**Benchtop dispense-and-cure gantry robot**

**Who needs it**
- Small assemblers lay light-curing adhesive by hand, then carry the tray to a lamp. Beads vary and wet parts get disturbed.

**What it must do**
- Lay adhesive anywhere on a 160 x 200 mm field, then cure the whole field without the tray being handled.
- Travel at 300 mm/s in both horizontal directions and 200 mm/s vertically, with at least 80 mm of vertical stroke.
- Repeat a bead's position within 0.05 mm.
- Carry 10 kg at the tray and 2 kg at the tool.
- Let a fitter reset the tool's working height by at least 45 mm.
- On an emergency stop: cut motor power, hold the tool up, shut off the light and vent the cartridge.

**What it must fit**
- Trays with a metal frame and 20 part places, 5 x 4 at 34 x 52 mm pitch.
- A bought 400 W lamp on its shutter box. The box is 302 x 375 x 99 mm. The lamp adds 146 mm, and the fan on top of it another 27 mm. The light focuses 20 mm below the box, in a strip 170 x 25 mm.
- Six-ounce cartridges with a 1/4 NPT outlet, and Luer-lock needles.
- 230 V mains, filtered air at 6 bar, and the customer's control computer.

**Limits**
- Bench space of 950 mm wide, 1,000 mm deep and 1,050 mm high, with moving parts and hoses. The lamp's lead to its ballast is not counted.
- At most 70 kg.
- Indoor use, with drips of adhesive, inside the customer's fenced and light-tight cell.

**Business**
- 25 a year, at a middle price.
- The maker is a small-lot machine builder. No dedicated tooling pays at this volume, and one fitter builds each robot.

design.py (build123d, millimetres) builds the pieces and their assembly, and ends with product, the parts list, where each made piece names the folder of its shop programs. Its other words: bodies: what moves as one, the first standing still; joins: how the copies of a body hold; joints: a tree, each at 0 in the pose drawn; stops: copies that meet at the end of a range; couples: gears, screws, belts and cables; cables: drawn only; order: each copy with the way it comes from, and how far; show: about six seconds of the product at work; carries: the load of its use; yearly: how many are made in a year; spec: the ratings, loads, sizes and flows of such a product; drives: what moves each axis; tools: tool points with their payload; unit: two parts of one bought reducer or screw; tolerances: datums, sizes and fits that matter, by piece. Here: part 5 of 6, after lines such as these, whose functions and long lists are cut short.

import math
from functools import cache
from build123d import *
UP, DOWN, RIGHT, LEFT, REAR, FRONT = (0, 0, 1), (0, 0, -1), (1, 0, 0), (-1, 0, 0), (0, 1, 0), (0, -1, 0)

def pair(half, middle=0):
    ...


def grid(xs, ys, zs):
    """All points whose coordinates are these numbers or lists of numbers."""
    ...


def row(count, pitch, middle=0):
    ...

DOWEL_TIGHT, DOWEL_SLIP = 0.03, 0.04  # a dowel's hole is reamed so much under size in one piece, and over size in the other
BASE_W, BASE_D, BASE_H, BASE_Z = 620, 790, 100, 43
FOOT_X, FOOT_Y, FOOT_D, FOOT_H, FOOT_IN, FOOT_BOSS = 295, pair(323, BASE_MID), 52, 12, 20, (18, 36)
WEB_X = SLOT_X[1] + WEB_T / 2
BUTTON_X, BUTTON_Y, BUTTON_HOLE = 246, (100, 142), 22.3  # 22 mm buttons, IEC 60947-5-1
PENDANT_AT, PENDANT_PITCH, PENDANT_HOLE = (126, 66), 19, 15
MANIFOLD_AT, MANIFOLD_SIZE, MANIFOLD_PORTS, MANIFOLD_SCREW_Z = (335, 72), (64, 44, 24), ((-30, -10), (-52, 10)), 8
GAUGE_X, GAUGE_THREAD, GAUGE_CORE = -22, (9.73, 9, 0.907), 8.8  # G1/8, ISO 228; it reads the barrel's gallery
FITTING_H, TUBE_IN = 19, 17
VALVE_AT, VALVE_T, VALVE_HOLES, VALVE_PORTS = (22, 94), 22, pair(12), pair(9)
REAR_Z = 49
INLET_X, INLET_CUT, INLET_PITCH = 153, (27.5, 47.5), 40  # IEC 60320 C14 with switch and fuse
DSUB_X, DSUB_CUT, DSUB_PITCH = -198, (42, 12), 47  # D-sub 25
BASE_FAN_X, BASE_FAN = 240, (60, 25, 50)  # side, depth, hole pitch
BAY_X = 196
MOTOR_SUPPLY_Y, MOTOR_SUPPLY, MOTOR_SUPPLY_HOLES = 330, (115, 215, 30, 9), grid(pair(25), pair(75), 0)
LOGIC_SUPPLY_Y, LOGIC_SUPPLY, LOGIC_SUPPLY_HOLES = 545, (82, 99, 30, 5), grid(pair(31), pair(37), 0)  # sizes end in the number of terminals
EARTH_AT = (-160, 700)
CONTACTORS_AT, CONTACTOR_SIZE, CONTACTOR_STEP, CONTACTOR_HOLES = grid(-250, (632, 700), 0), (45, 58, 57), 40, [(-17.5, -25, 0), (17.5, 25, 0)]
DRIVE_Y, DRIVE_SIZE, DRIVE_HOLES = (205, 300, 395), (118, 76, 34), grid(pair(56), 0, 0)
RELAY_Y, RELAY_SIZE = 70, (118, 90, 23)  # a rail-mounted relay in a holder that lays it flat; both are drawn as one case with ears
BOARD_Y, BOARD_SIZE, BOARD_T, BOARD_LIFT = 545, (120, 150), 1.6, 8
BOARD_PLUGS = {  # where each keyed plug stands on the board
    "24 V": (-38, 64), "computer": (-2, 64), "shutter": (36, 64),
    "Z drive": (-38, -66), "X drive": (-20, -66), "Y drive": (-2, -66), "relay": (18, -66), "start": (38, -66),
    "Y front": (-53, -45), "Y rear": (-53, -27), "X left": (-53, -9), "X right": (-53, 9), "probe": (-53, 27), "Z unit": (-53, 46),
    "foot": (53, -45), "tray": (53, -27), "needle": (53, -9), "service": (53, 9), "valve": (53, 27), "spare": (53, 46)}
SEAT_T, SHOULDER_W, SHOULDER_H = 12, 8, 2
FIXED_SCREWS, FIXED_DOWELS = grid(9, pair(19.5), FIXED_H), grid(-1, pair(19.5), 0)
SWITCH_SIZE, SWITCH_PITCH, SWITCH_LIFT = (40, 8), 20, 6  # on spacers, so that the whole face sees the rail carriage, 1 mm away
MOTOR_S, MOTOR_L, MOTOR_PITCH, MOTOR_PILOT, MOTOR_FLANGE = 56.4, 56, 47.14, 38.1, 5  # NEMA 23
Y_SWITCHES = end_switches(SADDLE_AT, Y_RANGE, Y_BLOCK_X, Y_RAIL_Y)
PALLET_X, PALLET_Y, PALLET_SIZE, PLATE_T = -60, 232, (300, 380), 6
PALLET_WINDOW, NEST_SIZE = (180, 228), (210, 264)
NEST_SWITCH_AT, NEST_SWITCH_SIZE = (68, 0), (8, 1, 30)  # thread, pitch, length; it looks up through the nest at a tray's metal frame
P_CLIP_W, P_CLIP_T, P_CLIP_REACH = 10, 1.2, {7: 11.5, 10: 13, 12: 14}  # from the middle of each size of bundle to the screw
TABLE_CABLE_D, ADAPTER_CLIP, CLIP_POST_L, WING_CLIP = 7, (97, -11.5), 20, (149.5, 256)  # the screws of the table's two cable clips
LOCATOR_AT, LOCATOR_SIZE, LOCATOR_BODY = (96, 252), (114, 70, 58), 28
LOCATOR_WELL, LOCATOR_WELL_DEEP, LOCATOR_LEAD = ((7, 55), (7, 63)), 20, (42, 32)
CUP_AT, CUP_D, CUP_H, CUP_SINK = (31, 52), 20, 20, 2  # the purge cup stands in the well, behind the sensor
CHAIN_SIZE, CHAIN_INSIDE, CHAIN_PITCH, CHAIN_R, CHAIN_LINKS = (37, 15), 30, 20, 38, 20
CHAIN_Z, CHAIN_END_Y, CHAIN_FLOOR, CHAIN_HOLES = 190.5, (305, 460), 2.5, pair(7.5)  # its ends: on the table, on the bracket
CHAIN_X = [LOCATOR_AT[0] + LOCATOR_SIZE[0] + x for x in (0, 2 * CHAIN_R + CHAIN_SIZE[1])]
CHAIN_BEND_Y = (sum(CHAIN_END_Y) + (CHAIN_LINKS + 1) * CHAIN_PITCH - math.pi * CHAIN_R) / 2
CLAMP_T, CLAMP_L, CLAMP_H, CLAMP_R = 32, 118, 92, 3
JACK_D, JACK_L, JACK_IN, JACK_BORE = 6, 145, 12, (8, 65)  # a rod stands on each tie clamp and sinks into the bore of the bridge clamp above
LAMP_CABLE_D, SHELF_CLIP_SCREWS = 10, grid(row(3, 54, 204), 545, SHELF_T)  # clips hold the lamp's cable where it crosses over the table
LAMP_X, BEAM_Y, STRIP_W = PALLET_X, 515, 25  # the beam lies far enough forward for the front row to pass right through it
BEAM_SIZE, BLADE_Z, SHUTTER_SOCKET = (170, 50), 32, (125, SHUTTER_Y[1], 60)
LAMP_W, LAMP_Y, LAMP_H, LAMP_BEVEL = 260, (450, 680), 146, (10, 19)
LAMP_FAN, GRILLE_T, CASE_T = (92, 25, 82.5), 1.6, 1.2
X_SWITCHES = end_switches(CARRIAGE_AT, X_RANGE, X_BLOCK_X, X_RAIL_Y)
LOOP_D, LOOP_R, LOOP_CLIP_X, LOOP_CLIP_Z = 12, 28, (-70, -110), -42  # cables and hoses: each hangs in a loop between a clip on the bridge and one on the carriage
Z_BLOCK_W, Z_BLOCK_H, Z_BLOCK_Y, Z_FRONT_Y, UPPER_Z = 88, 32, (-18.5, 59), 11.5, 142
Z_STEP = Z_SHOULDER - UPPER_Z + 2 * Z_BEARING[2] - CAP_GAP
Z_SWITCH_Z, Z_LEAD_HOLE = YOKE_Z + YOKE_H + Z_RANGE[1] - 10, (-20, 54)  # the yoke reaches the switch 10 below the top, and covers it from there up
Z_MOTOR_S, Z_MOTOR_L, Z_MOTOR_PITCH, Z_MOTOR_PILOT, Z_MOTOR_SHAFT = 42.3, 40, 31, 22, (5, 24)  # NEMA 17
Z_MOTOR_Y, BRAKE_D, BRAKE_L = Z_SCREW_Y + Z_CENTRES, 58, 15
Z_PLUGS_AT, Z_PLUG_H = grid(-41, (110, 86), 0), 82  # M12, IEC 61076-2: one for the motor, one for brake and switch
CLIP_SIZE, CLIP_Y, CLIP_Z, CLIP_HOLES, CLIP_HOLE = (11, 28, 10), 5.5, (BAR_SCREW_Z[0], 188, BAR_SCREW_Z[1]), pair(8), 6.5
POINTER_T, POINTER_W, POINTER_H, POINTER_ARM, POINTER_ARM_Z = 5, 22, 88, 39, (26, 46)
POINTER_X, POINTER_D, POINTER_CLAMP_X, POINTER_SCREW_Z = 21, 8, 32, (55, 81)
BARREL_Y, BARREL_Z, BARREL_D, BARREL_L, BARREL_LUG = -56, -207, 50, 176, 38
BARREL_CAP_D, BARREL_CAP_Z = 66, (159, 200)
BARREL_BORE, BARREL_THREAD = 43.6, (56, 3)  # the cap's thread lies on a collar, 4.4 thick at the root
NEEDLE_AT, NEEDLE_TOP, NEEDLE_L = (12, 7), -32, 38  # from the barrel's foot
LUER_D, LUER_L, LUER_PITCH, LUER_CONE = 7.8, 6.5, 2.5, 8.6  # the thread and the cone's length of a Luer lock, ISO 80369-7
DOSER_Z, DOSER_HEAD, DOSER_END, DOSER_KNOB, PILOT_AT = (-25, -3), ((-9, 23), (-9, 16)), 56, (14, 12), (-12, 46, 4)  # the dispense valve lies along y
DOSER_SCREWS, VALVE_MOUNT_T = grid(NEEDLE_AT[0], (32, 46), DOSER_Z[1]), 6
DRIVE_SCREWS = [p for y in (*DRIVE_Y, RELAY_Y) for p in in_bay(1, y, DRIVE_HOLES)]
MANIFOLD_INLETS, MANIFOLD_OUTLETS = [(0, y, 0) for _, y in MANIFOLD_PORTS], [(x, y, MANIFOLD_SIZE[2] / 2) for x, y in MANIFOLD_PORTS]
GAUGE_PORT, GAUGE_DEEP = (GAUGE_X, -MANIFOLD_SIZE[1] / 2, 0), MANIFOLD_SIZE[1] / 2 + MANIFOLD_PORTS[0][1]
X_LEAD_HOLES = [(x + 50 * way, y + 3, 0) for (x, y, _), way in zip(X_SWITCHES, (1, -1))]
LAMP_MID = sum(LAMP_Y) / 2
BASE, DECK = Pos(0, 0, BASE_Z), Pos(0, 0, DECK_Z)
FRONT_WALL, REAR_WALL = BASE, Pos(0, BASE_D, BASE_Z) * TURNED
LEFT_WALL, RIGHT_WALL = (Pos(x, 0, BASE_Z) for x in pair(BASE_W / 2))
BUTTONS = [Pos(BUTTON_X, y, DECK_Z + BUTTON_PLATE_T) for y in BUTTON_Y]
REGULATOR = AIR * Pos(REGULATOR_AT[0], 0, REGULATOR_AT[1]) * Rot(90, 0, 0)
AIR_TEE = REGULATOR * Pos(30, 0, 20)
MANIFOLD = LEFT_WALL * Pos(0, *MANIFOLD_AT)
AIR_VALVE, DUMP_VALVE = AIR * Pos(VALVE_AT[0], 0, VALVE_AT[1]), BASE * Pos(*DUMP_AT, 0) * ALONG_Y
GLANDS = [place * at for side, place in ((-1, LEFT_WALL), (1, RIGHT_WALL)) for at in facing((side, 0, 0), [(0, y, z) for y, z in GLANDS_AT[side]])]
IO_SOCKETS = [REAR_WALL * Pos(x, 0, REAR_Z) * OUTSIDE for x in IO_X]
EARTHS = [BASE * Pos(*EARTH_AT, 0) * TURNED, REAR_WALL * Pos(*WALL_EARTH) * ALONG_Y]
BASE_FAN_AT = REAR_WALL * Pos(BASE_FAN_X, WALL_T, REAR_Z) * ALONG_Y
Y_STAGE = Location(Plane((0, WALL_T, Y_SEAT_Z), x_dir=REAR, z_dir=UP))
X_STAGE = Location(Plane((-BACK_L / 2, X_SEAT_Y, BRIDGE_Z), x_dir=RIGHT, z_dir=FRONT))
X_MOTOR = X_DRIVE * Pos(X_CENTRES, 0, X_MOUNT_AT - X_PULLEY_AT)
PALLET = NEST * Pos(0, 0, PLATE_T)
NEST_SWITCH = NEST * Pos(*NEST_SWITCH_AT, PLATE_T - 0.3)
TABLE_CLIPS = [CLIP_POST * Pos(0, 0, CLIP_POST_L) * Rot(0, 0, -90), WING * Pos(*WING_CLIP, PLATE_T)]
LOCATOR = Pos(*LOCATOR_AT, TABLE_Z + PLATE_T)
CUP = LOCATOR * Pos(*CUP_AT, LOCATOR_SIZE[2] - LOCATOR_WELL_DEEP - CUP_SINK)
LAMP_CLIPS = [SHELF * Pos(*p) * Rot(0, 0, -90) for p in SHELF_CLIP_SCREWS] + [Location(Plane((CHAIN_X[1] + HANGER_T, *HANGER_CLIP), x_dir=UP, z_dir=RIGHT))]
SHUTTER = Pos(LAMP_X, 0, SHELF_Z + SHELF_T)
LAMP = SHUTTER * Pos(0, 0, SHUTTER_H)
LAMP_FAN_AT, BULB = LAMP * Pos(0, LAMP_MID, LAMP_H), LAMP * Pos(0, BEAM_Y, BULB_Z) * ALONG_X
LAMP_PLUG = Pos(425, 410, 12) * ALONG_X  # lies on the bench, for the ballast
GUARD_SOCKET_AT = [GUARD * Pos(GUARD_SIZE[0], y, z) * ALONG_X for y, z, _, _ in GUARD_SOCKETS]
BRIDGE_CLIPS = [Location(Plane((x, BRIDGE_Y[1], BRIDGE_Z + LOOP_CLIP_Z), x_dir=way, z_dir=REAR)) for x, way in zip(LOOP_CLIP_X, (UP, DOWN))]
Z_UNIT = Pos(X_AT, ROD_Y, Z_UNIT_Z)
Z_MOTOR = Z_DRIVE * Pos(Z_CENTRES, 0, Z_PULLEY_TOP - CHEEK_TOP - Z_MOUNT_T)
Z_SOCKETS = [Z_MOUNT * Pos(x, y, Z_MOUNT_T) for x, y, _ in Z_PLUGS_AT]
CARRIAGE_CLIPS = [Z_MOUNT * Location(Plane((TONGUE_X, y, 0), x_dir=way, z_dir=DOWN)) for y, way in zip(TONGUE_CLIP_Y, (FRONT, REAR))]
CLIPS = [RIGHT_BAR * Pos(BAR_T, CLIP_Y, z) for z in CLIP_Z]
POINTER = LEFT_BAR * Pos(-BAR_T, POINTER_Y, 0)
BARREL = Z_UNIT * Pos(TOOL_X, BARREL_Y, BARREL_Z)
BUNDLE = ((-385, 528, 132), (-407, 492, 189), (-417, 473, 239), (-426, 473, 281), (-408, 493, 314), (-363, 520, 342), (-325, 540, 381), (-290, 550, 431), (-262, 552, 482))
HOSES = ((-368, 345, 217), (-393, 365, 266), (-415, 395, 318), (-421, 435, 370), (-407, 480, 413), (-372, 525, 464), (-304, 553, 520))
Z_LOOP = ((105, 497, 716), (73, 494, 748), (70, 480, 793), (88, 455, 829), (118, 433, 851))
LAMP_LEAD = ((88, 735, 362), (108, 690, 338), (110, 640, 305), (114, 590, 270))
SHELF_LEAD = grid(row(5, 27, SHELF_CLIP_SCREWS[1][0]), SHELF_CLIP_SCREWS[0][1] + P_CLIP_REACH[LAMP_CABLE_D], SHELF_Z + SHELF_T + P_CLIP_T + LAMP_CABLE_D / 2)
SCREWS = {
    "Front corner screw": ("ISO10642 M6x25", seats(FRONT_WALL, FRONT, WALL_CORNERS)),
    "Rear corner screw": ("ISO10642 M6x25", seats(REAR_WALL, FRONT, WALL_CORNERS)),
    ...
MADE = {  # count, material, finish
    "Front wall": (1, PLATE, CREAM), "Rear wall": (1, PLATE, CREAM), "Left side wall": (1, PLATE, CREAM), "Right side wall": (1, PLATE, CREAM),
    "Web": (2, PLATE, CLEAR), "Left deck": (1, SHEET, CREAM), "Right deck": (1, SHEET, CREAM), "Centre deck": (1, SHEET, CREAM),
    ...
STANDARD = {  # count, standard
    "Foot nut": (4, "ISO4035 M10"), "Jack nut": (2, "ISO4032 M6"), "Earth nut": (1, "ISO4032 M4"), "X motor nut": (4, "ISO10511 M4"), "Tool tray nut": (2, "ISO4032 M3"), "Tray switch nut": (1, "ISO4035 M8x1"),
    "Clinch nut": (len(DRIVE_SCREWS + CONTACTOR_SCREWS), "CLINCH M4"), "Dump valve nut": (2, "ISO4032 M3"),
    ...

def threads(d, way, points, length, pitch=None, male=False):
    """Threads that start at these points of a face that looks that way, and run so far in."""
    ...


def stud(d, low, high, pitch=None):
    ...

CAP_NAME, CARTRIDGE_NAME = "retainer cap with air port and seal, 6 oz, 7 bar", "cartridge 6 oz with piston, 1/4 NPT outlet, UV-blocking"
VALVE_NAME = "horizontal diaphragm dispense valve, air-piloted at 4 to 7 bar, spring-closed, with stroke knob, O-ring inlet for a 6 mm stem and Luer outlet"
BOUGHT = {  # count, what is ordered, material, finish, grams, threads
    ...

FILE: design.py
    "Barrel cap": (1, CAP_NAME, "PP", "#3a6ea8 plastic", 55, threads(BARREL_THREAD[0], UP, [(0, 0, BARREL_L)], BARREL_L - BARREL_CAP_Z[0], BARREL_THREAD[1])),
    "Cap seal": (1, CAP_NAME, "rubber EPDM", "black rubber", 1, []),
    "Cap adapter": (1, CAP_NAME, "acetal (POM)", "white plastic", 4, threads(6, UP, [(0, 0, 10)], 7)),
    "Dispense valve": (1, VALVE_NAME, "aluminium", "#6b675a paint", 110, threads(3, UP, DOSER_SCREWS, 5) + threads(LUER_D, DOWN, [(*NEEDLE_AT, NEEDLE_TOP - LUER_L)], LUER_L + 1, LUER_PITCH)),
    "Valve O-ring": (1, VALVE_NAME, "rubber EPDM", "black rubber", 0.1, []),
    "Needle": (1, "tapered dispensing tip, Luer lock, 20 gauge", "PP", "#6f79b8 plastic", 1, stud(LUER_D, -LUER_L, 0, LUER_PITCH)),
}

PLANNED = {f"{name} side wall": {"threads": threads(10, DOWN, grid(side * (FOOT_X - BASE_W / 2), FOOT_Y, 0), FOOT_IN + 4)} for name, side in (("Left", -1), ("Right", 1))}
PLANNED["Nest"] = {"threads": threads(NEST_SWITCH_SIZE[0], DOWN, [(*NEST_SWITCH_AT, 0)], PLATE_T, NEST_SWITCH_SIZE[1])}
PLANNED["Manifold"] = {"threads": threads(GAUGE_THREAD[0], FRONT, [GAUGE_PORT], *GAUGE_THREAD[1:])}
PLANNED["Post clamp"] = {"threads": threads(JACK_D, UP, [(0, 0, CLAMP_H / 2)], JACK_IN + 2)}
SCREW_FINISH = {**dict.fromkeys(("Cover screw", "Cheek screw", "Yoke screw"), "blackened steel"), **dict.fromkeys(("Front corner screw", "Rear corner screw", "Sensor screw", "Pallet screw", "Rating plate screw"), "zinc steel")}
COUNT = {name: line[0] for name, line in (MADE | STANDARD | BOUGHT).items()}


def parts(*names):
    """The copies of these pieces; a name that ends in its number is one copy."""
    return [copy for name in names for copy in ([name] if name[-1].isdigit() else [f"{name}-{k + 1}" for k in range(COUNT[name])])]


def some(name, *numbers):
    return [f"{name}-{k}" for k in numbers]


def stage_screw_names(axis, *kinds):
    return [f"{axis} {kind} screw" for kind in kinds]


# ================================================================ Order of assembly
def put(way, travel, *names):
    return [{"put": parts(*names), "from": list(way), "travel": travel}]


def in_turn(way, travel, *names):
    return [step for name in names for step in put(way, travel, name)]


def drive_in(*names):
    """Steps that drive these screws, those that point the same way together."""
    steps = []
    for name in names:
        standard, places = SCREWS[name]
        ways = [tuple(round(v, 3) + 0 for v in Plane(place).z_dir) for place in places]
        for way in dict.fromkeys(ways):
            steps += put(way, int(standard.partition("x")[2]) + 2, *[f"{name}-{k + 1}" for k, w in enumerate(ways) if w == way])
    return steps


def built_aside(group, first, steps, way, travel):
    return [{"group": group, "steps": [{"put": parts(*first)}, *steps]}, {"put": [f"@{group}"], "from": list(way), "travel": travel}]


def screw_set(axis, k, motor_end, tail_end, side):
    """Nut bracket and bearings go onto the k-th ball screw."""
    pairs = [put(motor_end, 20, f"Fixed bearing inner ring-{n}", f"Fixed bearing outer ring-{n}") for n in (2 * k - 1, 2 * k)]
    return (put(motor_end, 560, f"Nut bracket-{k}") + drive_in(f"{axis} nut screw")
            + put(tail_end, 12, f"Tail bearing inner ring-{k}", f"Tail bearing outer ring-{k}") + put(side, 12, f"Tail clip-{k}")
            + built_aside(f"{axis} fixed bearing", [f"Fixed block-{k}"], pairs[0] + pairs[1] + put(motor_end, 5, f"Bearing cap-{k}") + drive_in(f"{axis} cap screw"), motor_end, 60)
            + in_turn(motor_end, 35, f"Bearing spacer-{k}", f"Bearing lock nut, thread lock-{k}"))


P_CLIPS = list(zip(parts("Table P-clip", "Loop P-clip", "Lamp cable P-clip"), parts("P-clip screw, thread lock")))


def p_clips(*numbers):
    """These clips and their screws: two on the table, two on the bridge, two on the carriage, four on the lamp's cable."""
    return [copy for k in numbers for copy in P_CLIPS[k - 1]]


def clipped(way, *numbers):
    return in_turn(way, 10, *p_clips(*numbers))


def bushed(block, k):
    return put(UP, 31, *some("Ball bush", 2 * k - 1, 2 * k)) + put(UP, 5, f"Bush retainer-{k}") + put(UP, 10, *some("Retainer screw", 2 * k - 1, 2 * k))


CLINCH_NUTS = {"Right floor tray-1": parts("Clinch nut")[:len(DRIVE_SCREWS)] + parts("Board standoff"), "Left floor tray-1": parts("Clinch nut")[len(DRIVE_SCREWS):]}

Y_STAGE_STEPS = (
    [{"put": ["Bed-1"]}] + put(UP, 20, "Y rail") + drive_in("Y rail screw")
    + put(FRONT, 250, *some("Y rail carriage", 3, 4)) + put(FRONT, 160, *some("Y rail carriage", 1, 2))
    + put(UP, 10, "Y switch spacer", *some("Block dowel", 1, 2)) + put(UP, 10, "Y home switch") + drive_in("Y switch screw")
    + built_aside("Y screw", ["Y ball screw", "Y ball nut"], screw_set("Y", 1, REAR, FRONT, RIGHT) + put(REAR, 20, "Coupling"), UP, 45) + drive_in("Y block screw")
    + built_aside("Y tail", ["Tail block-1"], put(REAR, 8, "Front buffer"), FRONT, 20)
    + built_aside("Y motor mount", ["Y motor plate"], put(FRONT, 12, "Rear buffer"), REAR, 25) + drive_in("Y plate screw")
    + put(REAR, 25, "Y motor", "Y motor rotor") + drive_in("Y motor screw")
    + put(UP, 20, "Saddle") + drive_in("Y carriage screw", "Y bracket screw")
    + put(RIGHT, 10, "Riser-1") + put(LEFT, 10, "Riser-2") + drive_in("Lower riser screw"))

BASE_STEPS = (
    put(LEFT, 10, "Web-1") + put(RIGHT, 10, "Web-2") + drive_in("Web screw")
    + built_aside("front wall", ["Front wall"], put(FRONT, 5, "Rating plate") + drive_in("Rating plate screw"), FRONT, 15)
    + built_aside("rear wall", ["Rear wall"], put(REAR, 35, "Mains inlet", "Computer socket", "IO socket", "Guard socket") + drive_in("Panel screw") + put(FRONT, 15, "IO socket nut")
                  + put(FRONT, 10, "Base fan", "Base fan rotor") + drive_in("Base fan screw, thread lock")
                  + in_turn(FRONT, 5, "Earth terminal-2", "Earth lock washer-2") + drive_in("Wall earth screw"), REAR, 40)
    + drive_in("Wall screw", "Y tail screw")
    + built_aside("left wall", ["Left side wall"], put(LEFT, 15, "Cable gland-1") + put(RIGHT, 10, "Gland nut-1")
                  + built_aside("manifold", ["Manifold"], put(UP, 8, *some("Manifold fitting", 1, 2)) + put(RIGHT, 8, *some("Manifold fitting", 3, 4))
                                + put(FRONT, 12, "Gauge stem", "Gauge case", "Gauge dial", "Gauge pointer"), LEFT, 22) + drive_in("Manifold screw"), LEFT, 35)
    + built_aside("right wall", ["Right side wall"], put(RIGHT, 20, "Pendant socket", "Front hole plug", "Rear hole plug", *some("Cable gland", 2, 3)) + drive_in("Pendant screw")
                  + put(LEFT, 10, "Plug nut", *some("Gland nut", 2, 3)) + put(RIGHT, 5, "Air bracket") + drive_in("Air bracket screw")
                  + put(FRONT, 16, "Air regulator") + put(REAR, 14, "Regulator nut") + put(RIGHT, 14, "Air tee") + put(FRONT, 5, "Air valve") + drive_in("Air valve screw"), RIGHT, 35)
    + drive_in("Front corner screw", "Rear corner screw")
    + built_aside("supply tray", ["Left floor tray"], put(DOWN, 12, *CLINCH_NUTS["Left floor tray-1"]) + put(UP, 10, "Motor supply", "Logic supply", "Contactor", *some("Deck pillar", 1, 2))
                  + put(DOWN, 10, *some("Pillar screw", 1, 2)) + drive_in("Contactor screw", "Motor supply screw, thread lock", "Logic supply screw, thread lock", "Earth screw") + in_turn(UP, 10, "Earth terminal-1", "Earth lock washer-1", "Earth nut"), DOWN, 105)
    + built_aside("drive tray", ["Right floor tray"], put(DOWN, 12, *CLINCH_NUTS["Right floor tray-1"]) + put(UP, 10, "Stepper drive", "Safety relay", "Interface board", "Dump valve", *some("Deck pillar", 3, 4))
                  + put(DOWN, 10, *some("Pillar screw", 3, 4)) + drive_in("Drive screw", "Board screw", "Dump valve screw, thread lock") + put(DOWN, 8, "Dump valve nut"), DOWN, 105)
    + drive_in("Tray screw")
    + [step for k in range(1, 5) for step in built_aside(f"foot {k}", [f"Levelling foot-{k}"], put(UP, 30, f"Foot nut-{k}"), DOWN, 25)]
    + put(UP, 45, "Centre deck") + built_aside("table", ["Table"], put(UP, 8, "Adapter dowel"), UP, 20) + drive_in("Upper riser screw") + put(UP, 5, "Left deck")
    + built_aside("control deck", ["Right deck"], put(UP, 15, "Tool tray", "Button plate") + drive_in("Tool tray screw") + put(DOWN, 6, "Tool tray nut")
                  + [step for name, cap in (("Start button", "cap"), ("Emergency stop", "head")) for step in put(UP, 20, name, f"{name} {cap}")]
                  + put(DOWN, 15, "Button nut") + put(DOWN, 10, "Start contacts", "Emergency stop contacts"), UP, 55)
    + drive_in("Deck screw") + put(UP, 13, "Cable eye"))

TABLE_STEPS = (
    built_aside("needle locator", ["Locator block"], put(UP, 22, "Needle sensor") + drive_in("Sensor screw") + put(UP, 24, "Purge cup")
                + put(RIGHT, 5, "Cable carrier end-1") + put(RIGHT, 8, *some("Carrier screw, thread lock", 1, 2))
                + built_aside("wing", ["Wing plate"], clipped(UP, 2), DOWN, 15) + drive_in("Locator screw"), UP, 10) + drive_in("Wing screw")
    + built_aside("adapter", ["Adapter plate"], put(UP, 10, "Standoff", "Clip post") + drive_in("Standoff screw") + clipped(UP, 1), UP, 10) + drive_in("Adapter screw")
    + built_aside("nest", ["Nest"], put(UP, 8, "Nest pin") + put(DOWN, 8, "Tray switch") + put(DOWN, 26, "Tray switch nut"), UP, 30)
    + built_aside("pallet", ["Pallet"], put(DOWN, 8, "Pallet rest pin"), UP, 25) + drive_in("Pallet screw"))

POST_STEPS = (  # each pair of posts is clamped while it stands on the bench with its foot clamp, so their ends lie flush
    put(LEFT, 12, "Clamp key-1") + put(RIGHT, 12, "Clamp key-2")
    + [step for k, way in ((1, LEFT), (2, RIGHT)) for step in built_aside(f"posts {k}", [f"Post clamp-{k}"], put(UP, CLAMP_H + 5, *some("Post", 2 * k - 1, 2 * k))
                                                                          + put(way, 22, *some("Foot clamp screw", *range(4 * k - 3, 4 * k + 1))), way, 12)]
    + drive_in("Foot clamp bolt") + put(UP, 450, "Shelf arm-1")
    + built_aside("right arm", ["Shelf arm-2"], put(DOWN, 5, "Carrier bracket") + drive_in("Carrier bracket screw") + clipped(RIGHT, 10)
                  + put(LEFT, 5, "Cable carrier end-2") + put(LEFT, 8, *some("Carrier screw, thread lock", 3, 4)), UP, 510)
    + drive_in("Arm screw") + put(UP, 320, *some("Post clamp", 3, 4)) + drive_in("Tie screw")
    + put(UP, JACK_IN + 3, "Jack rod, thread lock") + put(UP, JACK_L, "Jack nut")
    + built_aside("shutter", ["Lamp shelf"], put(UP, 5, "Shutter box", "Shutter solenoid", "Shutter blade", "Shutter knob", "Shutter timer", "Shutter pilot lamp", "Shutter switch")
                  + drive_in("Shutter screw") + clipped(UP, 7, 8, 9), UP, 20) + drive_in("Shelf screw")
    + put(UP, 10, "Lamp housing", "Lamp window", "Reflector", "Bulb", "Bulb holder") + drive_in("Lamp screw")
    + put(UP, 5, "Lamp fan", "Lamp fan rotor") + put(UP, 5, "Fan grille") + drive_in("Lamp fan screw, thread lock") + put(UP, 5, "Lamp plug"))

BRIDGE_STEPS = (
    put(REAR, 5, "X motor plate") + drive_in("X plate screw") + put(FRONT, 20, "X rail") + drive_in("X rail screw")
    + put(RIGHT, 155, *some("X rail carriage", 1, 2)) + put(RIGHT, 90, *some("X rail carriage", 3, 4))
    + put(FRONT, 10, "X switch spacer", *some("Block dowel", 3, 4)) + put(FRONT, 10, "X home switch") + drive_in("X switch screw")
    + built_aside("X screw", ["X ball screw", "X ball nut"], screw_set("X", 2, RIGHT, LEFT, REAR) + put(RIGHT, 20, "X pulley-1") + put(REAR, 8, "X pulley screw, thread lock-1"), FRONT, 45) + drive_in("X block screw")
    + built_aside("X motor", ["X motor", "X motor rotor"], put(RIGHT, 20, "X pulley-2") + put(REAR, 8, "X pulley screw, thread lock-2"), LEFT, 30) + drive_in("X motor screw") + put(LEFT, 12, "X motor nut")
    + [{"put": ["X belt-1"], "in_place": "wound"}]  # both belts are endless: each is slipped over the flanges with its motor slid in, and the motor is then drawn back
    + put(FRONT, 20, "X carriage plate") + put(FRONT, 8, "Housing dowel") + drive_in("X carriage screw", "X bracket screw")
    + put(LEFT, 20, "Tail block-2") + put(LEFT, 10, "Bridge end-1") + put(RIGHT, 10, "Bridge end-2") + drive_in("End screw", "X tail screw")
    + built_aside("belt guard", ["Belt guard"], put(RIGHT, 12, "Large service socket", "Small service socket") + put(LEFT, 9, "Large socket nut", "Small socket nut-1"), REAR, 75) + drive_in("Guard screw, thread lock")
    + built_aside("top lid", ["Bridge lid-1"], put(DOWN, 5, *some("X bumper", 1, 2)), UP, 20)
    + built_aside("bottom lid", ["Bridge lid-2"], put(UP, 5, *some("X bumper", 3, 4)), DOWN, 20) + drive_in("Lid screw")
    + put(FRONT, 15, "Bridge cover") + drive_in("Cover screw") + clipped(REAR, 3, 4)
    + put(LEFT, 12, "Clamp key-3") + put(RIGHT, 12, "Clamp key-4") + put(LEFT, 12, "Post clamp-5") + put(RIGHT, 12, "Post clamp-6") + drive_in("Bridge clamp bolt"))

Z_SLIDE_STEPS = (
    put(UP, 90, "Yoke") + drive_in("Z nut screw")
    + put(DOWN, 12, "Z tail bearing inner ring", "Z tail bearing outer ring") + put(FRONT, 10, "Z tail clip")
    + built_aside("upper block", ["Upper block"], bushed("Upper block", 2) + put(DOWN, 5, *some("Z buffer", 3, 4))
                  + [step for k in (1, 2) for step in put(UP, 15, f"Z bearing inner ring-{k}", f"Z bearing outer ring-{k}")] + put(UP, 5, "Z bearing cap") + drive_in("Z cap screw"), UP, 42)
    + in_turn(UP, 25, "Z bearing spacer", "Z lock nut, thread lock", "Z screw pulley") + put(REAR, 8, "Z pulley screw, thread lock-1")
    + built_aside("lower block", ["Lower block"], bushed("Lower block", 1) + put(UP, 20, *some("Z buffer", 1, 2)), DOWN, 35))

Z_STEPS = (
    put(FRONT, 10, "Z housing") + drive_in("Housing screw") + put(FRONT, 5, "Z home switch") + drive_in("Z switch screw")
    + built_aside("Z slide", ["Z ball screw", "Z ball nut"], Z_SLIDE_STEPS, FRONT, 40) + drive_in("Cheek screw")
    + built_aside("Z motor", ["Z motor", "Z motor rotor", "Z brake"], put(DOWN, 25, "Z motor pulley") + put(REAR, 8, "Z pulley screw, thread lock-2") + put(DOWN, 30, "Z motor plate") + drive_in("Z motor screw")
                  + in_turn(UP, 12, "Z socket", "Z plug", "Z brake socket", "Z brake plug") + put(DOWN, 8, *some("Small socket nut", 2, 3)) + clipped(DOWN, 5, 6), UP, 25) + drive_in("Z plate screw")
    + [{"put": ["Z belt-1"], "in_place": "wound"}]
    + put(UP, 330, "Z rod") + put(DOWN, 6, "Z frame plate-1") + put(UP, 6, "Z frame plate-2") + drive_in("Rod screw")
    + put(FRONT, 20, "Z cover") + drive_in("Z cover screw")
    + put(LEFT, 5, "Left side bar") + put(RIGHT, 5, "Right side bar") + drive_in("Bar screw", "Yoke screw")
    + put(RIGHT, 5, "Hose clip") + drive_in("Clip screw, thread lock")
    + put(LEFT, 5, "Pointer bracket") + drive_in("Pointer bracket screw") + put(UP, 48, "Teach pointer") + drive_in("Pointer clamp screw")
    + put(DOWN, 5, "Tool bracket") + drive_in("Tool screw")
    + built_aside("dispense valve", ["Dispense valve", "Valve O-ring"], put(UP, 5, "Valve mount") + drive_in("Dispense valve screw") + put(DOWN, 10, "Needle"), FRONT, 10) + drive_in("Valve mount screw")
    + put(FRONT, 5, "Barrel spacer") + put(UP, 5, "Barrel") + drive_in("Barrel screw")
    + built_aside("cartridge", ["Cartridge", "Piston"], put(DOWN, 12, "Outlet adapter"), UP, 195)
    + put(UP, 20, "Barrel cap", "Cap seal", "Cap adapter") + put(UP, 8, "Cap fitting"))

ORDER = Y_STAGE_STEPS + BASE_STEPS + TABLE_STEPS + POST_STEPS + built_aside("bridge", ["Bridge back"], BRIDGE_STEPS, UP, 120) + drive_in("Bridge clamp screw") + Z_STEPS
ORDER += [{"put": parts("Bundle tie", "Hose tie", "Lamp cable tie"), "in_place": "tied"}]


# ================================================================ Cables and hoses
def at(place, point=(0, 0, 0)):
    return tuple(round(v, 2) for v in (place * Pos(*point)).position)


def run(body, *points, by=(0, 0, 0)):
    """Points on one body, shifted alike; each is a place, or a place and the way the cable runs there."""
    points = [p if len(p) == 2 else (p, None) for p in points]
    return [(body, Vector(p) + Vector(by), way) for p, way in points]


def cable(d, finish, points):
    """Where no way is given, the cable runs midway between the directions from the point before and to the point after."""
    through = []
    for k, (body, p, way) in enumerate(points):
        way = Vector(way) if way else (p - points[k - 1][1]).normalized() + (points[k + 1][1] - p).normalized()
        through.append([body, [round(v, 2) for v in p], [round(v, 3) for v in way.normalized()]])
    return {"d": d, "finish": finish, "through": through}


def flat_twin(d, finish, points):
    """Two cores side by side, parted at each end to reach their pins, 5 mm apart."""
    ends = (0, len(points) - 1)
    return [cable(d, finish, [(body, p + (0, side * (2.5 if k in ends else d / 2), 0), way) for k, (body, p, way) in enumerate(points)]) for side in (-1, 1)]


def base(*points, by=(0, 0, 0)):
    return run("frame", *points, by=by)


def backward(points):
    return [(body, p, way and tuple(-v for v in way)) for body, p, way in points[::-1]]


def rising(point, height=40, toward=(0, 1)):
    """A lead that stands up from its terminal and leans over."""
    x, y, z = point
    return base((point, UP), ((x + height * toward[0], y + height * toward[1], z + height), (*toward, 0)))


def terminal(name):
    return at(BASE * Pos(BAY_X, BOARD_Y, BOARD_LIFT + BOARD_T), (*BOARD_PLUGS[name], 0))


def plug(name, height, toward):
    return rising(terminal(name), height, toward)


def supply_terminal(y, size, k):
    return (row(size[3], 9.5, -BAY_X)[k], y + size[1] / 2 - 8, BASE_Z + size[2] / 2 + 2.5)


def module_terminal(y, size):
    return (BAY_X - size[0] / 2 + 16, y, BASE_Z + size[2] - 8)


def across(y, z):
    """From the right bay to the left one, through the webs' last windows and over the Y motor."""
    return base(((WEB_X + 32, y - 34, z), REAR), ((WEB_X - 2, y, z), LEFT), ((2 - WEB_X, y, z), LEFT), ((-WEB_X - 32, y - 34, z), FRONT))


def out_of_gland(k, dy, dz):
    x, y, z = at(GLANDS[k])
    side = 1 if x > 0 else -1
    return base(*[((x + side * out, y + dy, z + dz), (side, 0, 0)) for out in (-14, 21)])


def up_the_left(dy, dz):
    """The tied bundle, from the left gland to behind the bridge."""
    return base((-240, 550, 105), by=(0, dy, dz)) + out_of_gland(0, dy, dz) + base(*BUNDLE, by=(-dz, dy, dz))


def gripped(body, clip, d, way, by=(0, 0, 0)):
    """Through a P-clip."""
    middle = Vector(at(clip, (-P_CLIP_REACH[d], 0, d / 2 + P_CLIP_T)))
    return run(body, *[(middle + Vector(way) * s, way) for s in pair(P_CLIP_W / 2 + 1)], by=by)


def x_loop(k, by):
    """The slack between a clip on the bridge and one on the carriage, which rolls along as the carriage moves."""
    top = gripped("X carriage", CARRIAGE_CLIPS[k], LOOP_D, LEFT, by)
    centre, lean = top[0][1] - (0, 0, LOOP_R), LOOP_R / math.sqrt(2)
    bow = run("X carriage", (centre + (lean, 0, -lean), (1, 0, 1)), (centre + (LOOP_R, 0, 0), UP))
    return gripped("bridge", BRIDGE_CLIPS[k], LOOP_D, RIGHT, by) + bow + top


def to_carriage(dy, dz):
    by = (0, dy, dz)
    return base((-218, 545, 512), BEHIND_BRIDGE, by=by) + x_loop(0, by)


def to_manifold(k, y):
    """A hose from the right bay, over the Y motor, to the k-th gallery."""
    return base(((225, y - 14, 120), (-1, 0.4, 0)), ((WEB_X, y, 122), LEFT), ((-WEB_X, y, 122), LEFT), ((-142 - 8 * k, y - 48, 125), FRONT), ((-222 - 8 * k, 365 + 20 * k, 120), (-0.4, -1, 0)),
                *[(at(MANIFOLD, (x, MANIFOLD_PORTS[k][1], 0)), LEFT) for x in (30, FITTING_H - TUBE_IN)])


def white_hose(k):
    """From the manifold over the Z frame and down through two hose clips."""
    by, port = (-7 * k, 0, 6 * k), Vector(at(MANIFOLD, MANIFOLD_OUTLETS[k]))
    clips = [(at(clip, (CLIP_SIZE[0] / 2, CLIP_HOLES[k], z)), DOWN) for clip in CLIPS[:0:-1] for z in (7, -7)]
    return (base(*[(port + (0, 0, z), UP) for z in (FITTING_H - TUBE_IN, FITTING_H + 6)])
            + base(*HOSES, by=(-8 * k, 0, 3 * k)) + base(((-215, 530, 552), (1, -0.4, 0.35)), by=by) + x_loop(1, (0, 6 * k - 3, 0))
            + run("X carriage", ((100, 512, 755), (-0.3, -0.3, 1)), (97, 472, 830), (128, 430, 880), (190, 385, 905), by=by) + run("Z frame", *clips))


def valve_port(valve, k, *outs):
    """Points so far out from a solenoid valve's outlet (0) or inlet (1)."""
    return [at(valve, (VALVE_PORTS[k], -VALVE_T - y, 0)) for y in outs]


def contactor_terminal(k, number, side):
    return at(BASE * Pos(*CONTACTORS_AT[k]), (row(5, 8.5)[number], 15 * side, CONTACTOR_STEP))


def along_carrier(z, reach):
    """From the carrier's fixed end round its bend to the table, starting and ending so far from the end links' middles."""
    left, right = CHAIN_X[0] + CHAIN_SIZE[1] / 2, CHAIN_X[1] - CHAIN_SIZE[1] / 2
    return (base(((right, CHAIN_END_Y[1] + reach, CHAIN_Z + z), REAR))
            + run("Y table", ((right, CHAIN_BEND_Y, 0), REAR), ((right - CHAIN_R, CHAIN_BEND_Y + CHAIN_R, 0), LEFT), ((left, CHAIN_BEND_Y, 0), FRONT), ((left, CHAIN_END_Y[0] + reach, 0), FRONT), by=(0, 0, CHAIN_Z + z)))


def to_table(name, side):
    """From the board, out of the gland, between the right posts and through the carrier."""
    z = side * TABLE_CABLE_D / 2
    return (base((terminal(name), UP)) + out_of_gland(1, -3, 3.6 * side) + base(((364, 500, 128), (0.1, -1, 0.7)), ((360, 452, 166), (-0.3, -1, 0.7)), ((320, 421, CHAIN_Z), LEFT), by=(0, 0, z))
            + along_carrier(z, 2 - CHAIN_PITCH / 2) + run("Y table", ((224, 262, CHAIN_Z + z), FRONT)))


Z_DRIVE_Y, X_DRIVE_Y, Y_DRIVE_Y = DRIVE_Y
BEHIND_BRIDGE, SWITCH_LEAD_Z = ((-169, 520, 527), (1, -0.35, 0.2)), SWITCH_LIFT + SWITCH_SIZE[1] / 2
Z_SOCKET_FEET, INLET_BACK = [at(socket, (0, 0, -10)) for socket in Z_SOCKETS], at(REAR_WALL, (INLET_X, 30, REAR_Z))
POINTER_LEAD = (plug("probe", 62, (0, 1)) + across(736, 113) + base((-185, 590, 112)) + up_the_left(-6, -1) + to_carriage(-2.6, 3.4)
                + run("X carriage", *Z_LOOP[:-1], (112, 418, 858), (126, 395, 870), (137, 362, 835), by=(5, -3, 0))  # the bow is the slack for the Z stroke
                + run("Z frame", (141, 343, 667), (138, 329, 630), (at(POINTER, (-POINTER_X, 0, POINTER_ARM_Z[1] + 6)), DOWN)))
GREY_PVC, BLACK_PVC, EARTH_PVC, WHITE_PU = "grey plastic", "black rubber", "#8fae2b plastic", "white plastic"

# Supply rails
#   230 V, 4 A fuse: inlet with switch -> logic supply, and through both poles of two contactors in series (9 A) -> motor supply (2.1 A).
#     The earth pin -> both supplies, a stud on the rear wall and one in the left floor tray.
#   48 V, 7.3 A, never switched: motor supply -> three stepper drives, looped in 1.5 mm2 (4.2 A each; X and Y set to 3 A, Z to 1.7 A).
#   24 V, 2.2 A: logic supply -> base fan, and interface board (2 A fuse) -> safety relay's coil, switches, sensors, teach pointer.
#   Safe 24 V, 1.2 A: from the relay's contacts (8 A at 24 V) -> both contactors 0.25 A, dump valve 0.1 A, and the board's three outputs:
#     Z brake 0.25 A, shutter 0.5 A, air valve 0.1 A.
#   5 V, 0.5 A: the board's regulator -> logic, and the drives' step, direction and enable inputs (11 mA each, sunk by transistors).
#   The lamp and its fan run from their own ballast.
# Stop circuit: both contacts of the emergency stop, each in series with the guard socket, hold the safety relay in. The cell's door switch
#   closes both ways through that socket, on four pins. On the other two, a loose yellow button, mounted outside the cell, resets the relay
#   through the contactors' mirror contacts. That button (22 mm, 1 NO, 24 V) isn't drawn, so the parts list lacks it: order one with each robot.
#   When it drops, the motor supply loses its mains, the board disables the drives, the brake closes, the shutter's spring shuts it,
#   the dump valve vents the barrel, and the air valve vents the pilot line, so the dispense valve's spring shuts it.
# Watchdog: drives, brake, shutter and air valve work only while the computer sends a pulse train; the shutter also needs a tray on the nest.
# Inputs, each through an optocoupler to the computer socket: two switches each on X and Y, Z home, needle sensor, tray switch, shutter
#   closed, start button or foot switch, relay's monitor contact, and spares at the pointer's plug and on the rear and the service sockets.
# Air: filtered shop air at 6 bar -> tee. One branch -> regulator -> dump valve -> manifold with gauge -> barrel cap, behind the piston.
#   A cartridge is changed with the stop pressed and that gauge at zero; the regulator keeps its setting.
#   The other, at full pressure -> air valve -> the dispense valve's pilot.
CABLES = [
    # Mains and supplies
    cable(7, GREY_PVC, base((INLET_BACK, FRONT), ((-190, 722, 110), (-1, -0.2, 0.1))) + backward(rising(contactor_terminal(1, 2, 1), 30, (1, 0)))),
    cable(6, GREY_PVC, base((contactor_terminal(1, 2, -1), UP), ((CONTACTORS_AT[0][0], 666, 104), FRONT), (contactor_terminal(0, 2, 1), DOWN))),
    cable(7, GREY_PVC, rising(contactor_terminal(0, 2, -1), 26, (0, -1)) + backward(rising(supply_terminal(MOTOR_SUPPLY_Y, MOTOR_SUPPLY, 1), 44, (0, 1)))),
    cable(6, GREY_PVC, base((INLET_BACK, FRONT), by=(-8, 0, -8)) + backward(rising(supply_terminal(LOGIC_SUPPLY_Y, LOGIC_SUPPLY, 1), 26, (0.7, 0.7)))),
    cable(3, EARTH_PVC, base((INLET_BACK, FRONT), by=(0, 0, -18)) + base((at(BASE, (EARTH_AT[0], EARTH_AT[1] + 18, 2.2)), FRONT))),
    cable(3, EARTH_PVC, base((INLET_BACK, FRONT), by=(-6, 0, 14)) + base(((-178, 743, 114), LEFT), ((-197, 764, 119), REAR), (at(EARTHS[1], (0, -18, 2.2)), DOWN))),
    cable(6, GREY_PVC, rising(module_terminal(Y_DRIVE_Y - 18, DRIVE_SIZE), 43, (-0.45, 0.9)) + base((128, 600, 112)) + across(719, 112)
          + backward(rising(supply_terminal(MOTOR_SUPPLY_Y, MOTOR_SUPPLY, 5), 50, (0.45, 0.9)))),
    *[cable(6, GREY_PVC, rising(module_terminal(y - 18, DRIVE_SIZE), 30, (0, 1)) + backward(rising(module_terminal(next_y - 26, DRIVE_SIZE), 30, (0, -1)))) for y, next_y in zip(DRIVE_Y, DRIVE_Y[1:])],
    cable(5, GREY_PVC, plug("24 V", 50, (-0.3, 0.95)) + across(745, 112) + backward(rising(supply_terminal(LOGIC_SUPPLY_Y, LOGIC_SUPPLY, 4), 45, (0.45, 0.9)))),
    *[cable(2, colour, rising(supply_terminal(LOGIC_SUPPLY_Y, LOGIC_SUPPLY, 4 - k), 22, (0, 1)) + base(((-190, 730, 86), REAR), (at(BASE_FAN_AT, (-BASE_FAN[0] / 2, 0, BASE_FAN[1] - 2)), LEFT), by=(0, 0, 3 * k)))
      for k, colour in enumerate(("red plastic", "black plastic"))],
    # Computer, buttons and stop circuit
    cable(7, GREY_PVC, plug("computer", 36, (-0.15, 1)) + base((at(REAR_WALL, (DSUB_X, 14, REAR_Z)), REAR))),
    cable(4, "yellow plastic", rising(module_terminal(RELAY_Y + 30, RELAY_SIZE), 40, (-0.3, 0.95)) + base((122, 300, 104), (122, 600, 104), (at(IO_SOCKETS[1], (0, 0, -14)), REAR))),
    cable(5, GREY_PVC, rising(module_terminal(RELAY_Y + 12, RELAY_SIZE), 60, (-0.3, 0.95)) + base((132, 300, 120), (136, 600, 116)) + across(728, 112)[:3]
          + backward(rising(contactor_terminal(0, 4, 1), 26, (0.6, 0.8)))),
    cable(4, GREY_PVC, rising(contactor_terminal(0, 0, 1), 19, (0, 1)) + base((contactor_terminal(1, 0, -1), DOWN))),
    cable(4, GREY_PVC, plug("spare", 34, (0, 1)) + base((at(IO_SOCKETS[0], (0, 0, -14)), REAR))),
    cable(5, GREY_PVC, plug("relay", 36, (0, -1)) + base((190, 250, 90)) + backward(rising(module_terminal(RELAY_Y - 4, RELAY_SIZE), 30, (0.45, 0.9)))),
    cable(4, "yellow plastic", base((at(BUTTONS[1], (0, 0, -50)), DOWN), ((BUTTON_X - 19, BUTTON_Y[1] - 12, 76), (-1, -0.7, 0))) + backward(rising(module_terminal(RELAY_Y - 18, RELAY_SIZE), 18, (1, 0.5)))),
    cable(4, GREY_PVC, plug("start", 34, (0, -1)) + base(((236, 180, 86), FRONT), ((242, 118, 78), FRONT), (at(BUTTONS[0], (0, 0, -50)), UP))),
    cable(4, GREY_PVC, plug("foot", 45, (0, -1)) + base(((270, 152, 109), FRONT), (at(RIGHT_WALL, (-16, *PENDANT_AT)), RIGHT))),
    *[cable(4, GREY_PVC, plug(f"{axis} drive", 26 + 5 * k, (0, -1)) + backward(rising(module_terminal(y + 4, DRIVE_SIZE), 16 + 3 * k, (0.45, 0.9)))) for k, (axis, y) in enumerate(zip("YXZ", DRIVE_Y[::-1]))],
    # Y axis and table
    cable(7, BLACK_PVC, rising(module_terminal(Y_DRIVE_Y + 26, DRIVE_SIZE), 32, (-0.6, 0.8)) + base((122, 560, 98), ((125, 700, 82), REAR), ((90, 735, 77), LEFT), ((MOTOR_S / 2, 735, 77), LEFT))),
    cable(3, BLACK_PVC, plug("Y front", 30, (-0.45, -0.9)) + base(((126, 430, 82), FRONT), (124, 200, 80), (109, 150, 74), (at(Y_STAGE * Pos(*Y_SWITCHES[0]), (SWITCH_SIZE[0] / 2, 0, SWITCH_LEAD_Z)), FRONT))),
    cable(3, BLACK_PVC, plug("Y rear", 22, (-0.8, 0.6)) + base((109, 550, 74), (at(Y_STAGE * Pos(*Y_SWITCHES[1]), (-SWITCH_SIZE[0] / 2, 0, SWITCH_LEAD_Z)), REAR))),
    # The carrier's links lie above and below the two cables, and are drawn as two strands that go with the table
    *[cable(CHAIN_SIZE[0] / 2 - TABLE_CABLE_D, "black plastic", along_carrier(z, CHAIN_PITCH / 2 + CHAIN_SIZE[1] / 2)) for z in pair(CHAIN_SIZE[0] / 4 + TABLE_CABLE_D / 2)],
    cable(TABLE_CABLE_D, BLACK_PVC, to_table("tray", 1)
          + run("Y table", ((188, 208, 194), (-0.8, -0.6, 0)), (130, 188, 194), (82, 217, 194)) + gripped("Y table", TABLE_CLIPS[0], TABLE_CABLE_D, LEFT)
          + run("Y table", (at(NEST_SWITCH, (NEST_SWITCH_SIZE[0] / 2, 0, 3 - NEST_SWITCH_SIZE[2])), (-1, 0, 0.6)))),
    cable(TABLE_CABLE_D, BLACK_PVC, to_table("needle", -1)
          + run("Y table", ((183.5, 218, 182), (-1, 0, -0.1))) + gripped("Y table", TABLE_CLIPS[1], TABLE_CABLE_D, REAR)
          + run("Y table", *[(at(LOCATOR, (*LOCATOR_LEAD, LOCATOR_SIZE[2] - deep)), UP) for deep in (LOCATOR_BODY + 3, LOCATOR_WELL_DEEP)])),
    # Bridge
    cable(7, BLACK_PVC, rising(module_terminal(X_DRIVE_Y + 26, DRIVE_SIZE), 52, (0.6, 0.8)) + base(((255, 540, 112), (0.15, 1, -0.1))) + out_of_gland(2, 0, -5)
          + base((372, 570, 145), (354, 535, 250), (338, 520, 376)) + run("bridge", (316, 520, 505), (262, 518, 542), (at(X_MOTOR, (0, -MOTOR_S / 2, -40)), UP))),
    *[cable(3, BLACK_PVC, base((terminal("service"), UP)) + out_of_gland(2, 13 * k - 6.5, 1.5) + base((366, 574, 150), (356, 541, 250), (344, 527, 376), by=(0, 4 * k, 0))
            + run("bridge", ((289 - 4 * k, 565, 560), UP), ((289 - 4 * k, 565, 580), UP), (at(socket, (0, 0, -10)), (0.8, 0.2, 0.6)))) for k, socket in enumerate(GUARD_SOCKET_AT[::-1])],
    *[cable(3, GREY_PVC, plug(name, 68, (0, 1)) + across(738 + 4 * k, 122) + base((-175, 590, 115)) + up_the_left(10 * k - 5, 3) + climb
            + run("bridge", (at(X_STAGE * Pos(*hole), (0, -1.5, -SEAT_T - 3)), FRONT), (at(X_STAGE * Pos(*hole), (0, -1.5, -2)), FRONT),
                  (at(X_STAGE * Pos(*hole), (12 * way, -3, 9)), (way, 0, 0)), (at(X_STAGE * Pos(*switch), (-way * SWITCH_SIZE[0] / 2, 0, SWITCH_LEAD_Z)), (way, 0, 0))))
      for k, (name, hole, switch, way, climb) in enumerate(zip(("X left", "X right"), X_LEAD_HOLES, X_SWITCHES, (-1, 1), (base((-222, 530, 528)), to_carriage(-2.6, -3.4)[:4] + run("bridge", (140, 503, 545)))))],
    # Z unit and tool
    cable(7, GREY_PVC, rising(module_terminal(Z_DRIVE_Y + 26, DRIVE_SIZE), 55, (0, 1)) + base((148, 600, 124)) + across(729, 121) + base((-170, 590, 112)) + up_the_left(0, -4)
          + to_carriage(2, 0) + run("X carriage", *Z_LOOP, (155, 432, 845), (at(Z_SOCKETS[0], (0, 0, Z_PLUG_H)), DOWN))),
    cable(4, GREY_PVC, plug("Z unit", 68, (0, 1)) + across(747, 122) + base((-180, 590, 118)) + up_the_left(0, 5.5)
          + to_carriage(-4, 0) + run("X carriage", *Z_LOOP, (160, 415, 840), by=(-4, -3, 3)) + run("X carriage", (at(Z_SOCKETS[1], (0, 0, Z_PLUG_H)), DOWN))),
    *flat_twin(1.6, BLACK_PVC, POINTER_LEAD),
    cable(3, BLACK_PVC, run("X carriage", (Z_SOCKET_FEET[0], DOWN), ((180, 447, 701), (0.6, 0.8, 0)), ((190, 460, 726), UP), (at(Z_MOTOR, (Z_MOTOR_S / 2, -12, -22)), (0.55, -0.85, 0)))),

    cable(3, BLACK_PVC, run("X carriage", (Z_SOCKET_FEET[1], DOWN), ((185, 428, 700), (0.3, 1, 0)), ((195, 464, 726), UP), (at(Z_MOTOR, (0.35 * BRAKE_D, -0.35 * BRAKE_D, -Z_MOTOR_L - 5)), (0.3, -0.95, 0)))),
    cable(3, BLACK_PVC, run("X carriage", ((173, 405, 717), (0.5, -0.85, 0)), *[(at(Z_UNIT, (1 - SWITCH_SIZE[0] / 2, Z_BLOCK_Y[1] - SWITCH_SIZE[1] / 2, z)), DOWN) for z in (UPPER_Z + Z_STEP, Z_SWITCH_Z + SWITCH_SIZE[1] / 2)])),
    # Shutter and lamp: both cables come over the shutter's edge and along the shelf's bar, 20 above the locator block
    cable(5, BLACK_PVC, base((at(SHUTTER * Pos(*SHUTTER_SOCKET), (0, 16, 0)), REAR), ((88, 815, 318), (1, 0, 0.4)), ((110, 775, 345), (0, -1, 0.4))) + base(*LAMP_LEAD[1:], by=(8, 0, 0))
          + base((SHELF_LEAD[0], RIGHT), (SHELF_LEAD[-1], RIGHT), by=(0, 9, 0)) + base(((320, 560, 215), (0.6, -0.2, -1)), ((356, 540, 135), DOWN)) + backward(out_of_gland(1, 3.2, 5.4)) + base((terminal("shutter"), DOWN))),
    cable(3, BLACK_PVC, base((at(LAMP_FAN_AT, (LAMP_FAN[0] / 2, 20, LAMP_FAN[1] - 2)), RIGHT), (at(LAMP, (70, LAMP_MID + 20, LAMP_H)), DOWN))),
    cable(LAMP_CABLE_D, BLACK_PVC, base((at(LAMP, (80, LAMP_Y[1] + 22, 70)), REAR), ((52, 752, 392), (1, 0.1, -0.6)), *LAMP_LEAD)
          + [point for clip in LAMP_CLIPS[:-1] for point in gripped("frame", clip, LAMP_CABLE_D, RIGHT)] + base(((296, 557, 251), (1, -0.15, -0.3)), ((318, 537, 225), (0, -1, -0.9))) + gripped("frame", LAMP_CLIPS[-1], LAMP_CABLE_D, FRONT)
          + base(((310, 425, 207), FRONT), (313, 378, 197), (336, 355, 158), (356, 366, 98), (374, 390, 42), (at(LAMP_PLUG), RIGHT))),
    # Air
    cable(3, BLACK_PVC, base((terminal("valve"), UP)) + out_of_gland(2, 6, -3.5) + base((362, 596, 130), (355, 625, 196), (at(AIR_VALVE, (-3, -VALVE_T / 2, 42)), DOWN))),
    cable(6, BLACK_PVC, base(*[(at(REGULATOR, (0, y, 42)), UP) for y in (23, 38)], ((366, 601, 126), (0.9, -0.4, 0.2)), ((390, 565, 124), (0, -1, -0.2)), ((362, 536, 110), (-1, -0.3, -0.3)))
          + backward(out_of_gland(1, 5, -1)) + base(((260, 572, 114), REAR), ((256, 618, 116), REAR), *[(p, DOWN) for p in valve_port(DUMP_VALVE, 1, 18, 2)])),
    cable(6, BLACK_PVC, base(*[(p, UP) for p in valve_port(DUMP_VALVE, 0, 2, 18)]) + to_manifold(0, 710)),
    cable(3, BLACK_PVC, base((terminal("valve"), UP), ((262, 610, 84), REAR), ((262, 690, 88), (-0.2, 1, 0)), ((246, 712, 70), DOWN), (at(DUMP_VALVE, (-3, -VALVE_T / 2, 42)), FRONT))),
    cable(6, BLACK_PVC, base(*[(at(AIR_TEE, (6, 0, z)), FRONT) for z in (5, 24)], ((368, 566, 102), (-0.4, 0, 1)), *[(p, REAR) for p in valve_port(AIR_VALVE, 1, 20, 2)])),
    cable(6, BLACK_PVC, base(*[(p, FRONT) for p in valve_port(AIR_VALVE, 0, 2, 18)], (345, 560, 146), (385, 550, 138), (394, 578, 116)) + backward(out_of_gland(2, 0, 5.5))
          + base(((270, 612, 112), REAR)) + to_manifold(1, 719)),
    cable(6, WHITE_PU, white_hose(0) + run("Z frame", (267, 295, 688), (236, 277, 646), (210, 269, 604), *[(at(BARREL, (0, 0, BARREL_CAP_Z[1] + 10 + z)), DOWN) for z in (FITTING_H + 4, FITTING_H - TUBE_IN)])),
    cable(6, WHITE_PU, white_hose(1) + run("Z frame", (284, 337.5, 660), (288, 337.5, 595), *[(at(CLIPS[0], (CLIP_SIZE[0] / 2, CLIP_HOLES[1], z)), DOWN) for z in (7, -7)],
                                           ((240, 324, 481), LEFT), ((190, 318, 488), LEFT), ((156, 318, 450), DOWN), (172, 316, 398),
                                           *[(at(BARREL * Pos(*PILOT_AT), (0, 0, z)), DOWN) for z in (8, -12)])),
]


# ================================================================ The product
def joint(name, kind, on, place, axis, **more):
    return {"name": name, "type": kind, "on": on, "moves": name, "at": at(place), "axis": list(axis), **more}


def joined(how, *pairs):
    return [[a, b, how] for a, b in pairs]


def held(dowels=(), d=None, faces=(), within=0.05, slip=DOWEL_SLIP):
    """Dowel holes that go together at once, and faces whose place is held closely."""
    return {"general": "ISO 2768-mK", "features": [{"at": list(p), "d": d, "size": "H7", "position": slip / 2} for p in dowels] + [{"at": list(p), "place": within} for p in faces]}


def block_dowels(shoulder, z):
    return [(shoulder + x, y, z) for x, y, _ in FIXED_DOWELS]


NEEDLE_TIP = at(BARREL, (*NEEDLE_AT, NEEDLE_TOP - NEEDLE_L))
TO_LAMP, OVER_NEST = BEAM_Y - PALLET_Y, PALLET_X - NEEDLE_TIP[0]
CURE_PASS = (PALLET_WINDOW[1] + STRIP_W) / 2  # takes the pallet's whole window right through the beam
BEAD_X, BEAD_Y = pair(PALLET_WINDOW[0] / 2 - 5, OVER_NEST), pair(PALLET_WINDOW[1] / 2 - 5, NEEDLE_TIP[1] - PALLET_Y)
PURGE = [way * (cup - tip) for way, cup, tip in zip((1, -1, 1), at(CUP, (0, 0, CUP_H - 5)), NEEDLE_TIP)]  # X and Z move the needle, Y moves the cup
BEAD_Z = at(PALLET)[2] + 3 - NEEDLE_TIP[2]

product = {
    "name": "Benchtop dispense-and-cure gantry robot",
    "yearly": 25,
    "pieces": {
        **{name: {"folder": name.lower().replace(" ", "_"), "material": material, "finish": finish, **PLANNED.get(name, {})} for name, (_, material, finish) in MADE.items()},
        **{name: {"bought": standard} for name, (_, standard) in STANDARD.items()},
        **{name: {"bought": what, "material": material, "finish": finish, "grams": grams, "threads": cut} for name, (_, what, material, finish, grams, cut) in BOUGHT.items()},
        **{name: {"bought": SCREWS[name][0], "finish": finish} for name, finish in SCREW_FINISH.items()},
    },
    "bodies": {
        "frame": ["Bed-1"],
        "Y table": parts("Y rail carriage", "Saddle", "Nut bracket-1", "Y ball nut", *stage_screw_names("Y", "carriage", "bracket", "nut"), "Riser", "Lower riser screw", "Upper riser screw",
                         "Table", "Adapter plate", "Adapter screw", "Standoff", "Standoff screw", "Nest", "Nest pin", "Tray switch", "Tray switch nut", "Pallet", "Pallet screw",
                         "Pallet rest pin", "Wing plate", "Wing screw", "Locator block", "Locator screw", "Needle sensor", "Sensor screw", "Clip post", *p_clips(1, 2),
                         "Adapter dowel", "Purge cup", "Cable carrier end-1", *some("Carrier screw, thread lock", 1, 2)),
        "Y screw": parts("Y ball screw", *some("Fixed bearing inner ring", 1, 2), "Tail bearing inner ring-1", "Tail clip-1", "Bearing spacer-1", "Bearing lock nut, thread lock-1", "Coupling", "Y motor rotor"),
        "shutter": ["Shutter blade-1"],
        "gauge": ["Gauge pointer-1"],
        "bridge": parts("Bridge back", "Bridge end", "Bridge lid", "Bridge cover", "X bumper", "End screw", "Lid screw", "Cover screw", *some("Post clamp", 5, 6), *some("Clamp key", 3, 4),
                        "Bridge clamp bolt", "Bridge clamp screw", "X rail", "Tail block-2", "Fixed block-2", *some("Block dowel", 3, 4), "Bearing cap-2", *some("Fixed bearing outer ring", 3, 4),
                        "Tail bearing outer ring-2", "X home switch", *stage_screw_names("X", "rail", "block", "cap", "switch", "tail", "plate", "motor"), "X motor plate", "X motor", "X motor nut",
                        "X belt", "Belt guard", "Guard screw, thread lock", "Large service socket", "Small service socket", "Large socket nut", "Small socket nut-1",
                        "X switch spacer", *p_clips(3, 4)),
        "X carriage": parts("X rail carriage", "X carriage plate", "Nut bracket-2", "X ball nut", *stage_screw_names("X", "carriage", "bracket", "nut"), "Z housing", "Housing screw", "Lower block",
                            "Upper block", "Cheek screw", "Ball bush", "Bush retainer", "Retainer screw", "Z bearing outer ring", "Z tail bearing outer ring", "Z bearing cap", "Z buffer",
                            "Z home switch", "Z motor plate", "Z motor", "Z brake", "Z belt", "Z socket", "Z plug", "Z brake socket", "Z brake plug", *some("Small socket nut", 2, 3), "Z cover",
                            "Housing dowel", *some("Bundle tie", 5, 6, 7), *stage_screw_names("Z", "cap", "switch", "plate", "motor", "cover"), *p_clips(5, 6)),
        "X screw": parts("X ball screw", *some("Fixed bearing inner ring", 3, 4), "Tail bearing inner ring-2", "Tail clip-2", "Bearing spacer-2", "Bearing lock nut, thread lock-2", "X pulley-1", "X pulley screw, thread lock-1"),
        "X rotor": parts("X motor rotor", "X pulley-2", "X pulley screw, thread lock-2"),
        "Z frame": parts("Z ball nut", "Z nut screw", "Yoke", "Yoke screw", "Z rod", "Rod screw", "Z frame plate", "Left side bar", "Right side bar", "Bar screw", "Hose clip", "Clip screw, thread lock",
                         "Pointer bracket", "Pointer bracket screw", "Pointer clamp screw", "Teach pointer", "Tool bracket", "Tool screw", "Barrel spacer", "Barrel screw", "Barrel", "Cartridge",
                         "Piston", "Barrel cap", "Cap seal", "Cap adapter", "Cap fitting", "Dispense valve", "Valve O-ring", "Dispense valve screw", "Needle",
                         "Outlet adapter", "Valve mount", "Valve mount screw"),
        "Z screw": parts("Z ball screw", "Z bearing inner ring", "Z tail bearing inner ring", "Z tail clip", "Z bearing spacer", "Z lock nut, thread lock", "Z screw pulley", "Z pulley screw, thread lock-1"),
        "Z rotor": parts("Z motor rotor", "Z motor pulley", "Z pulley screw, thread lock-2"),
    },
    "joins": [
        *joined("press", *[(nut, tray) for tray, nuts in CLINCH_NUTS.items() for nut in nuts]),  # clinched: the sheet flows into a groove
        *joined("press", *[(pin, "Nest-1") for pin in parts("Nest pin")],
                *zip(parts("Block dowel"), ("Bed-1", "Bed-1", "Bridge back-1", "Bridge back-1")),
                *[(pin, "Table-1") for pin in parts("Adapter dowel")], *[(pin, "X carriage plate-1") for pin in parts("Housing dowel")]),
        *joined("rests", ("Purge cup-1", "Locator block-1")),
        *joined("press", *zip(parts("Tail bearing inner ring", "Z tail bearing inner ring"), parts("Y ball screw", "X ball screw", "Z ball screw"))),  # k5 journals, drawn at nominal size
        *joined("press", ("Air tee-1", "Air regulator-1")),  # the stem is pushed into the port's toothed collet
        *joined("clamp", *[(f"{clamp}-{k + side}", f"Post-{2 * side + n}") for clamp, k in (("Post clamp", 1), ("Post clamp", 3), ("Shelf arm", 1)) for side in (0, 1) for n in (1, 2)],
                ("Coupling-1", "Y ball screw-1"), ("Coupling-1", "Y motor rotor-1"), ("Pointer bracket-1", "Teach pointer-1")),
        *joined("glue", *[(pad, "Tail block-1") for pad in parts("Front buffer")], *zip(parts("X bumper"), some("Bridge lid", 1, 1, 2, 2)),
                *zip(parts("Z buffer"), ("Lower block-1", "Lower block-1", "Upper block-1", "Upper block-1")),
                *zip(parts("Jack rod, thread lock"), some("Post clamp", 3, 4))),  # the rods by their thread lock
    ],
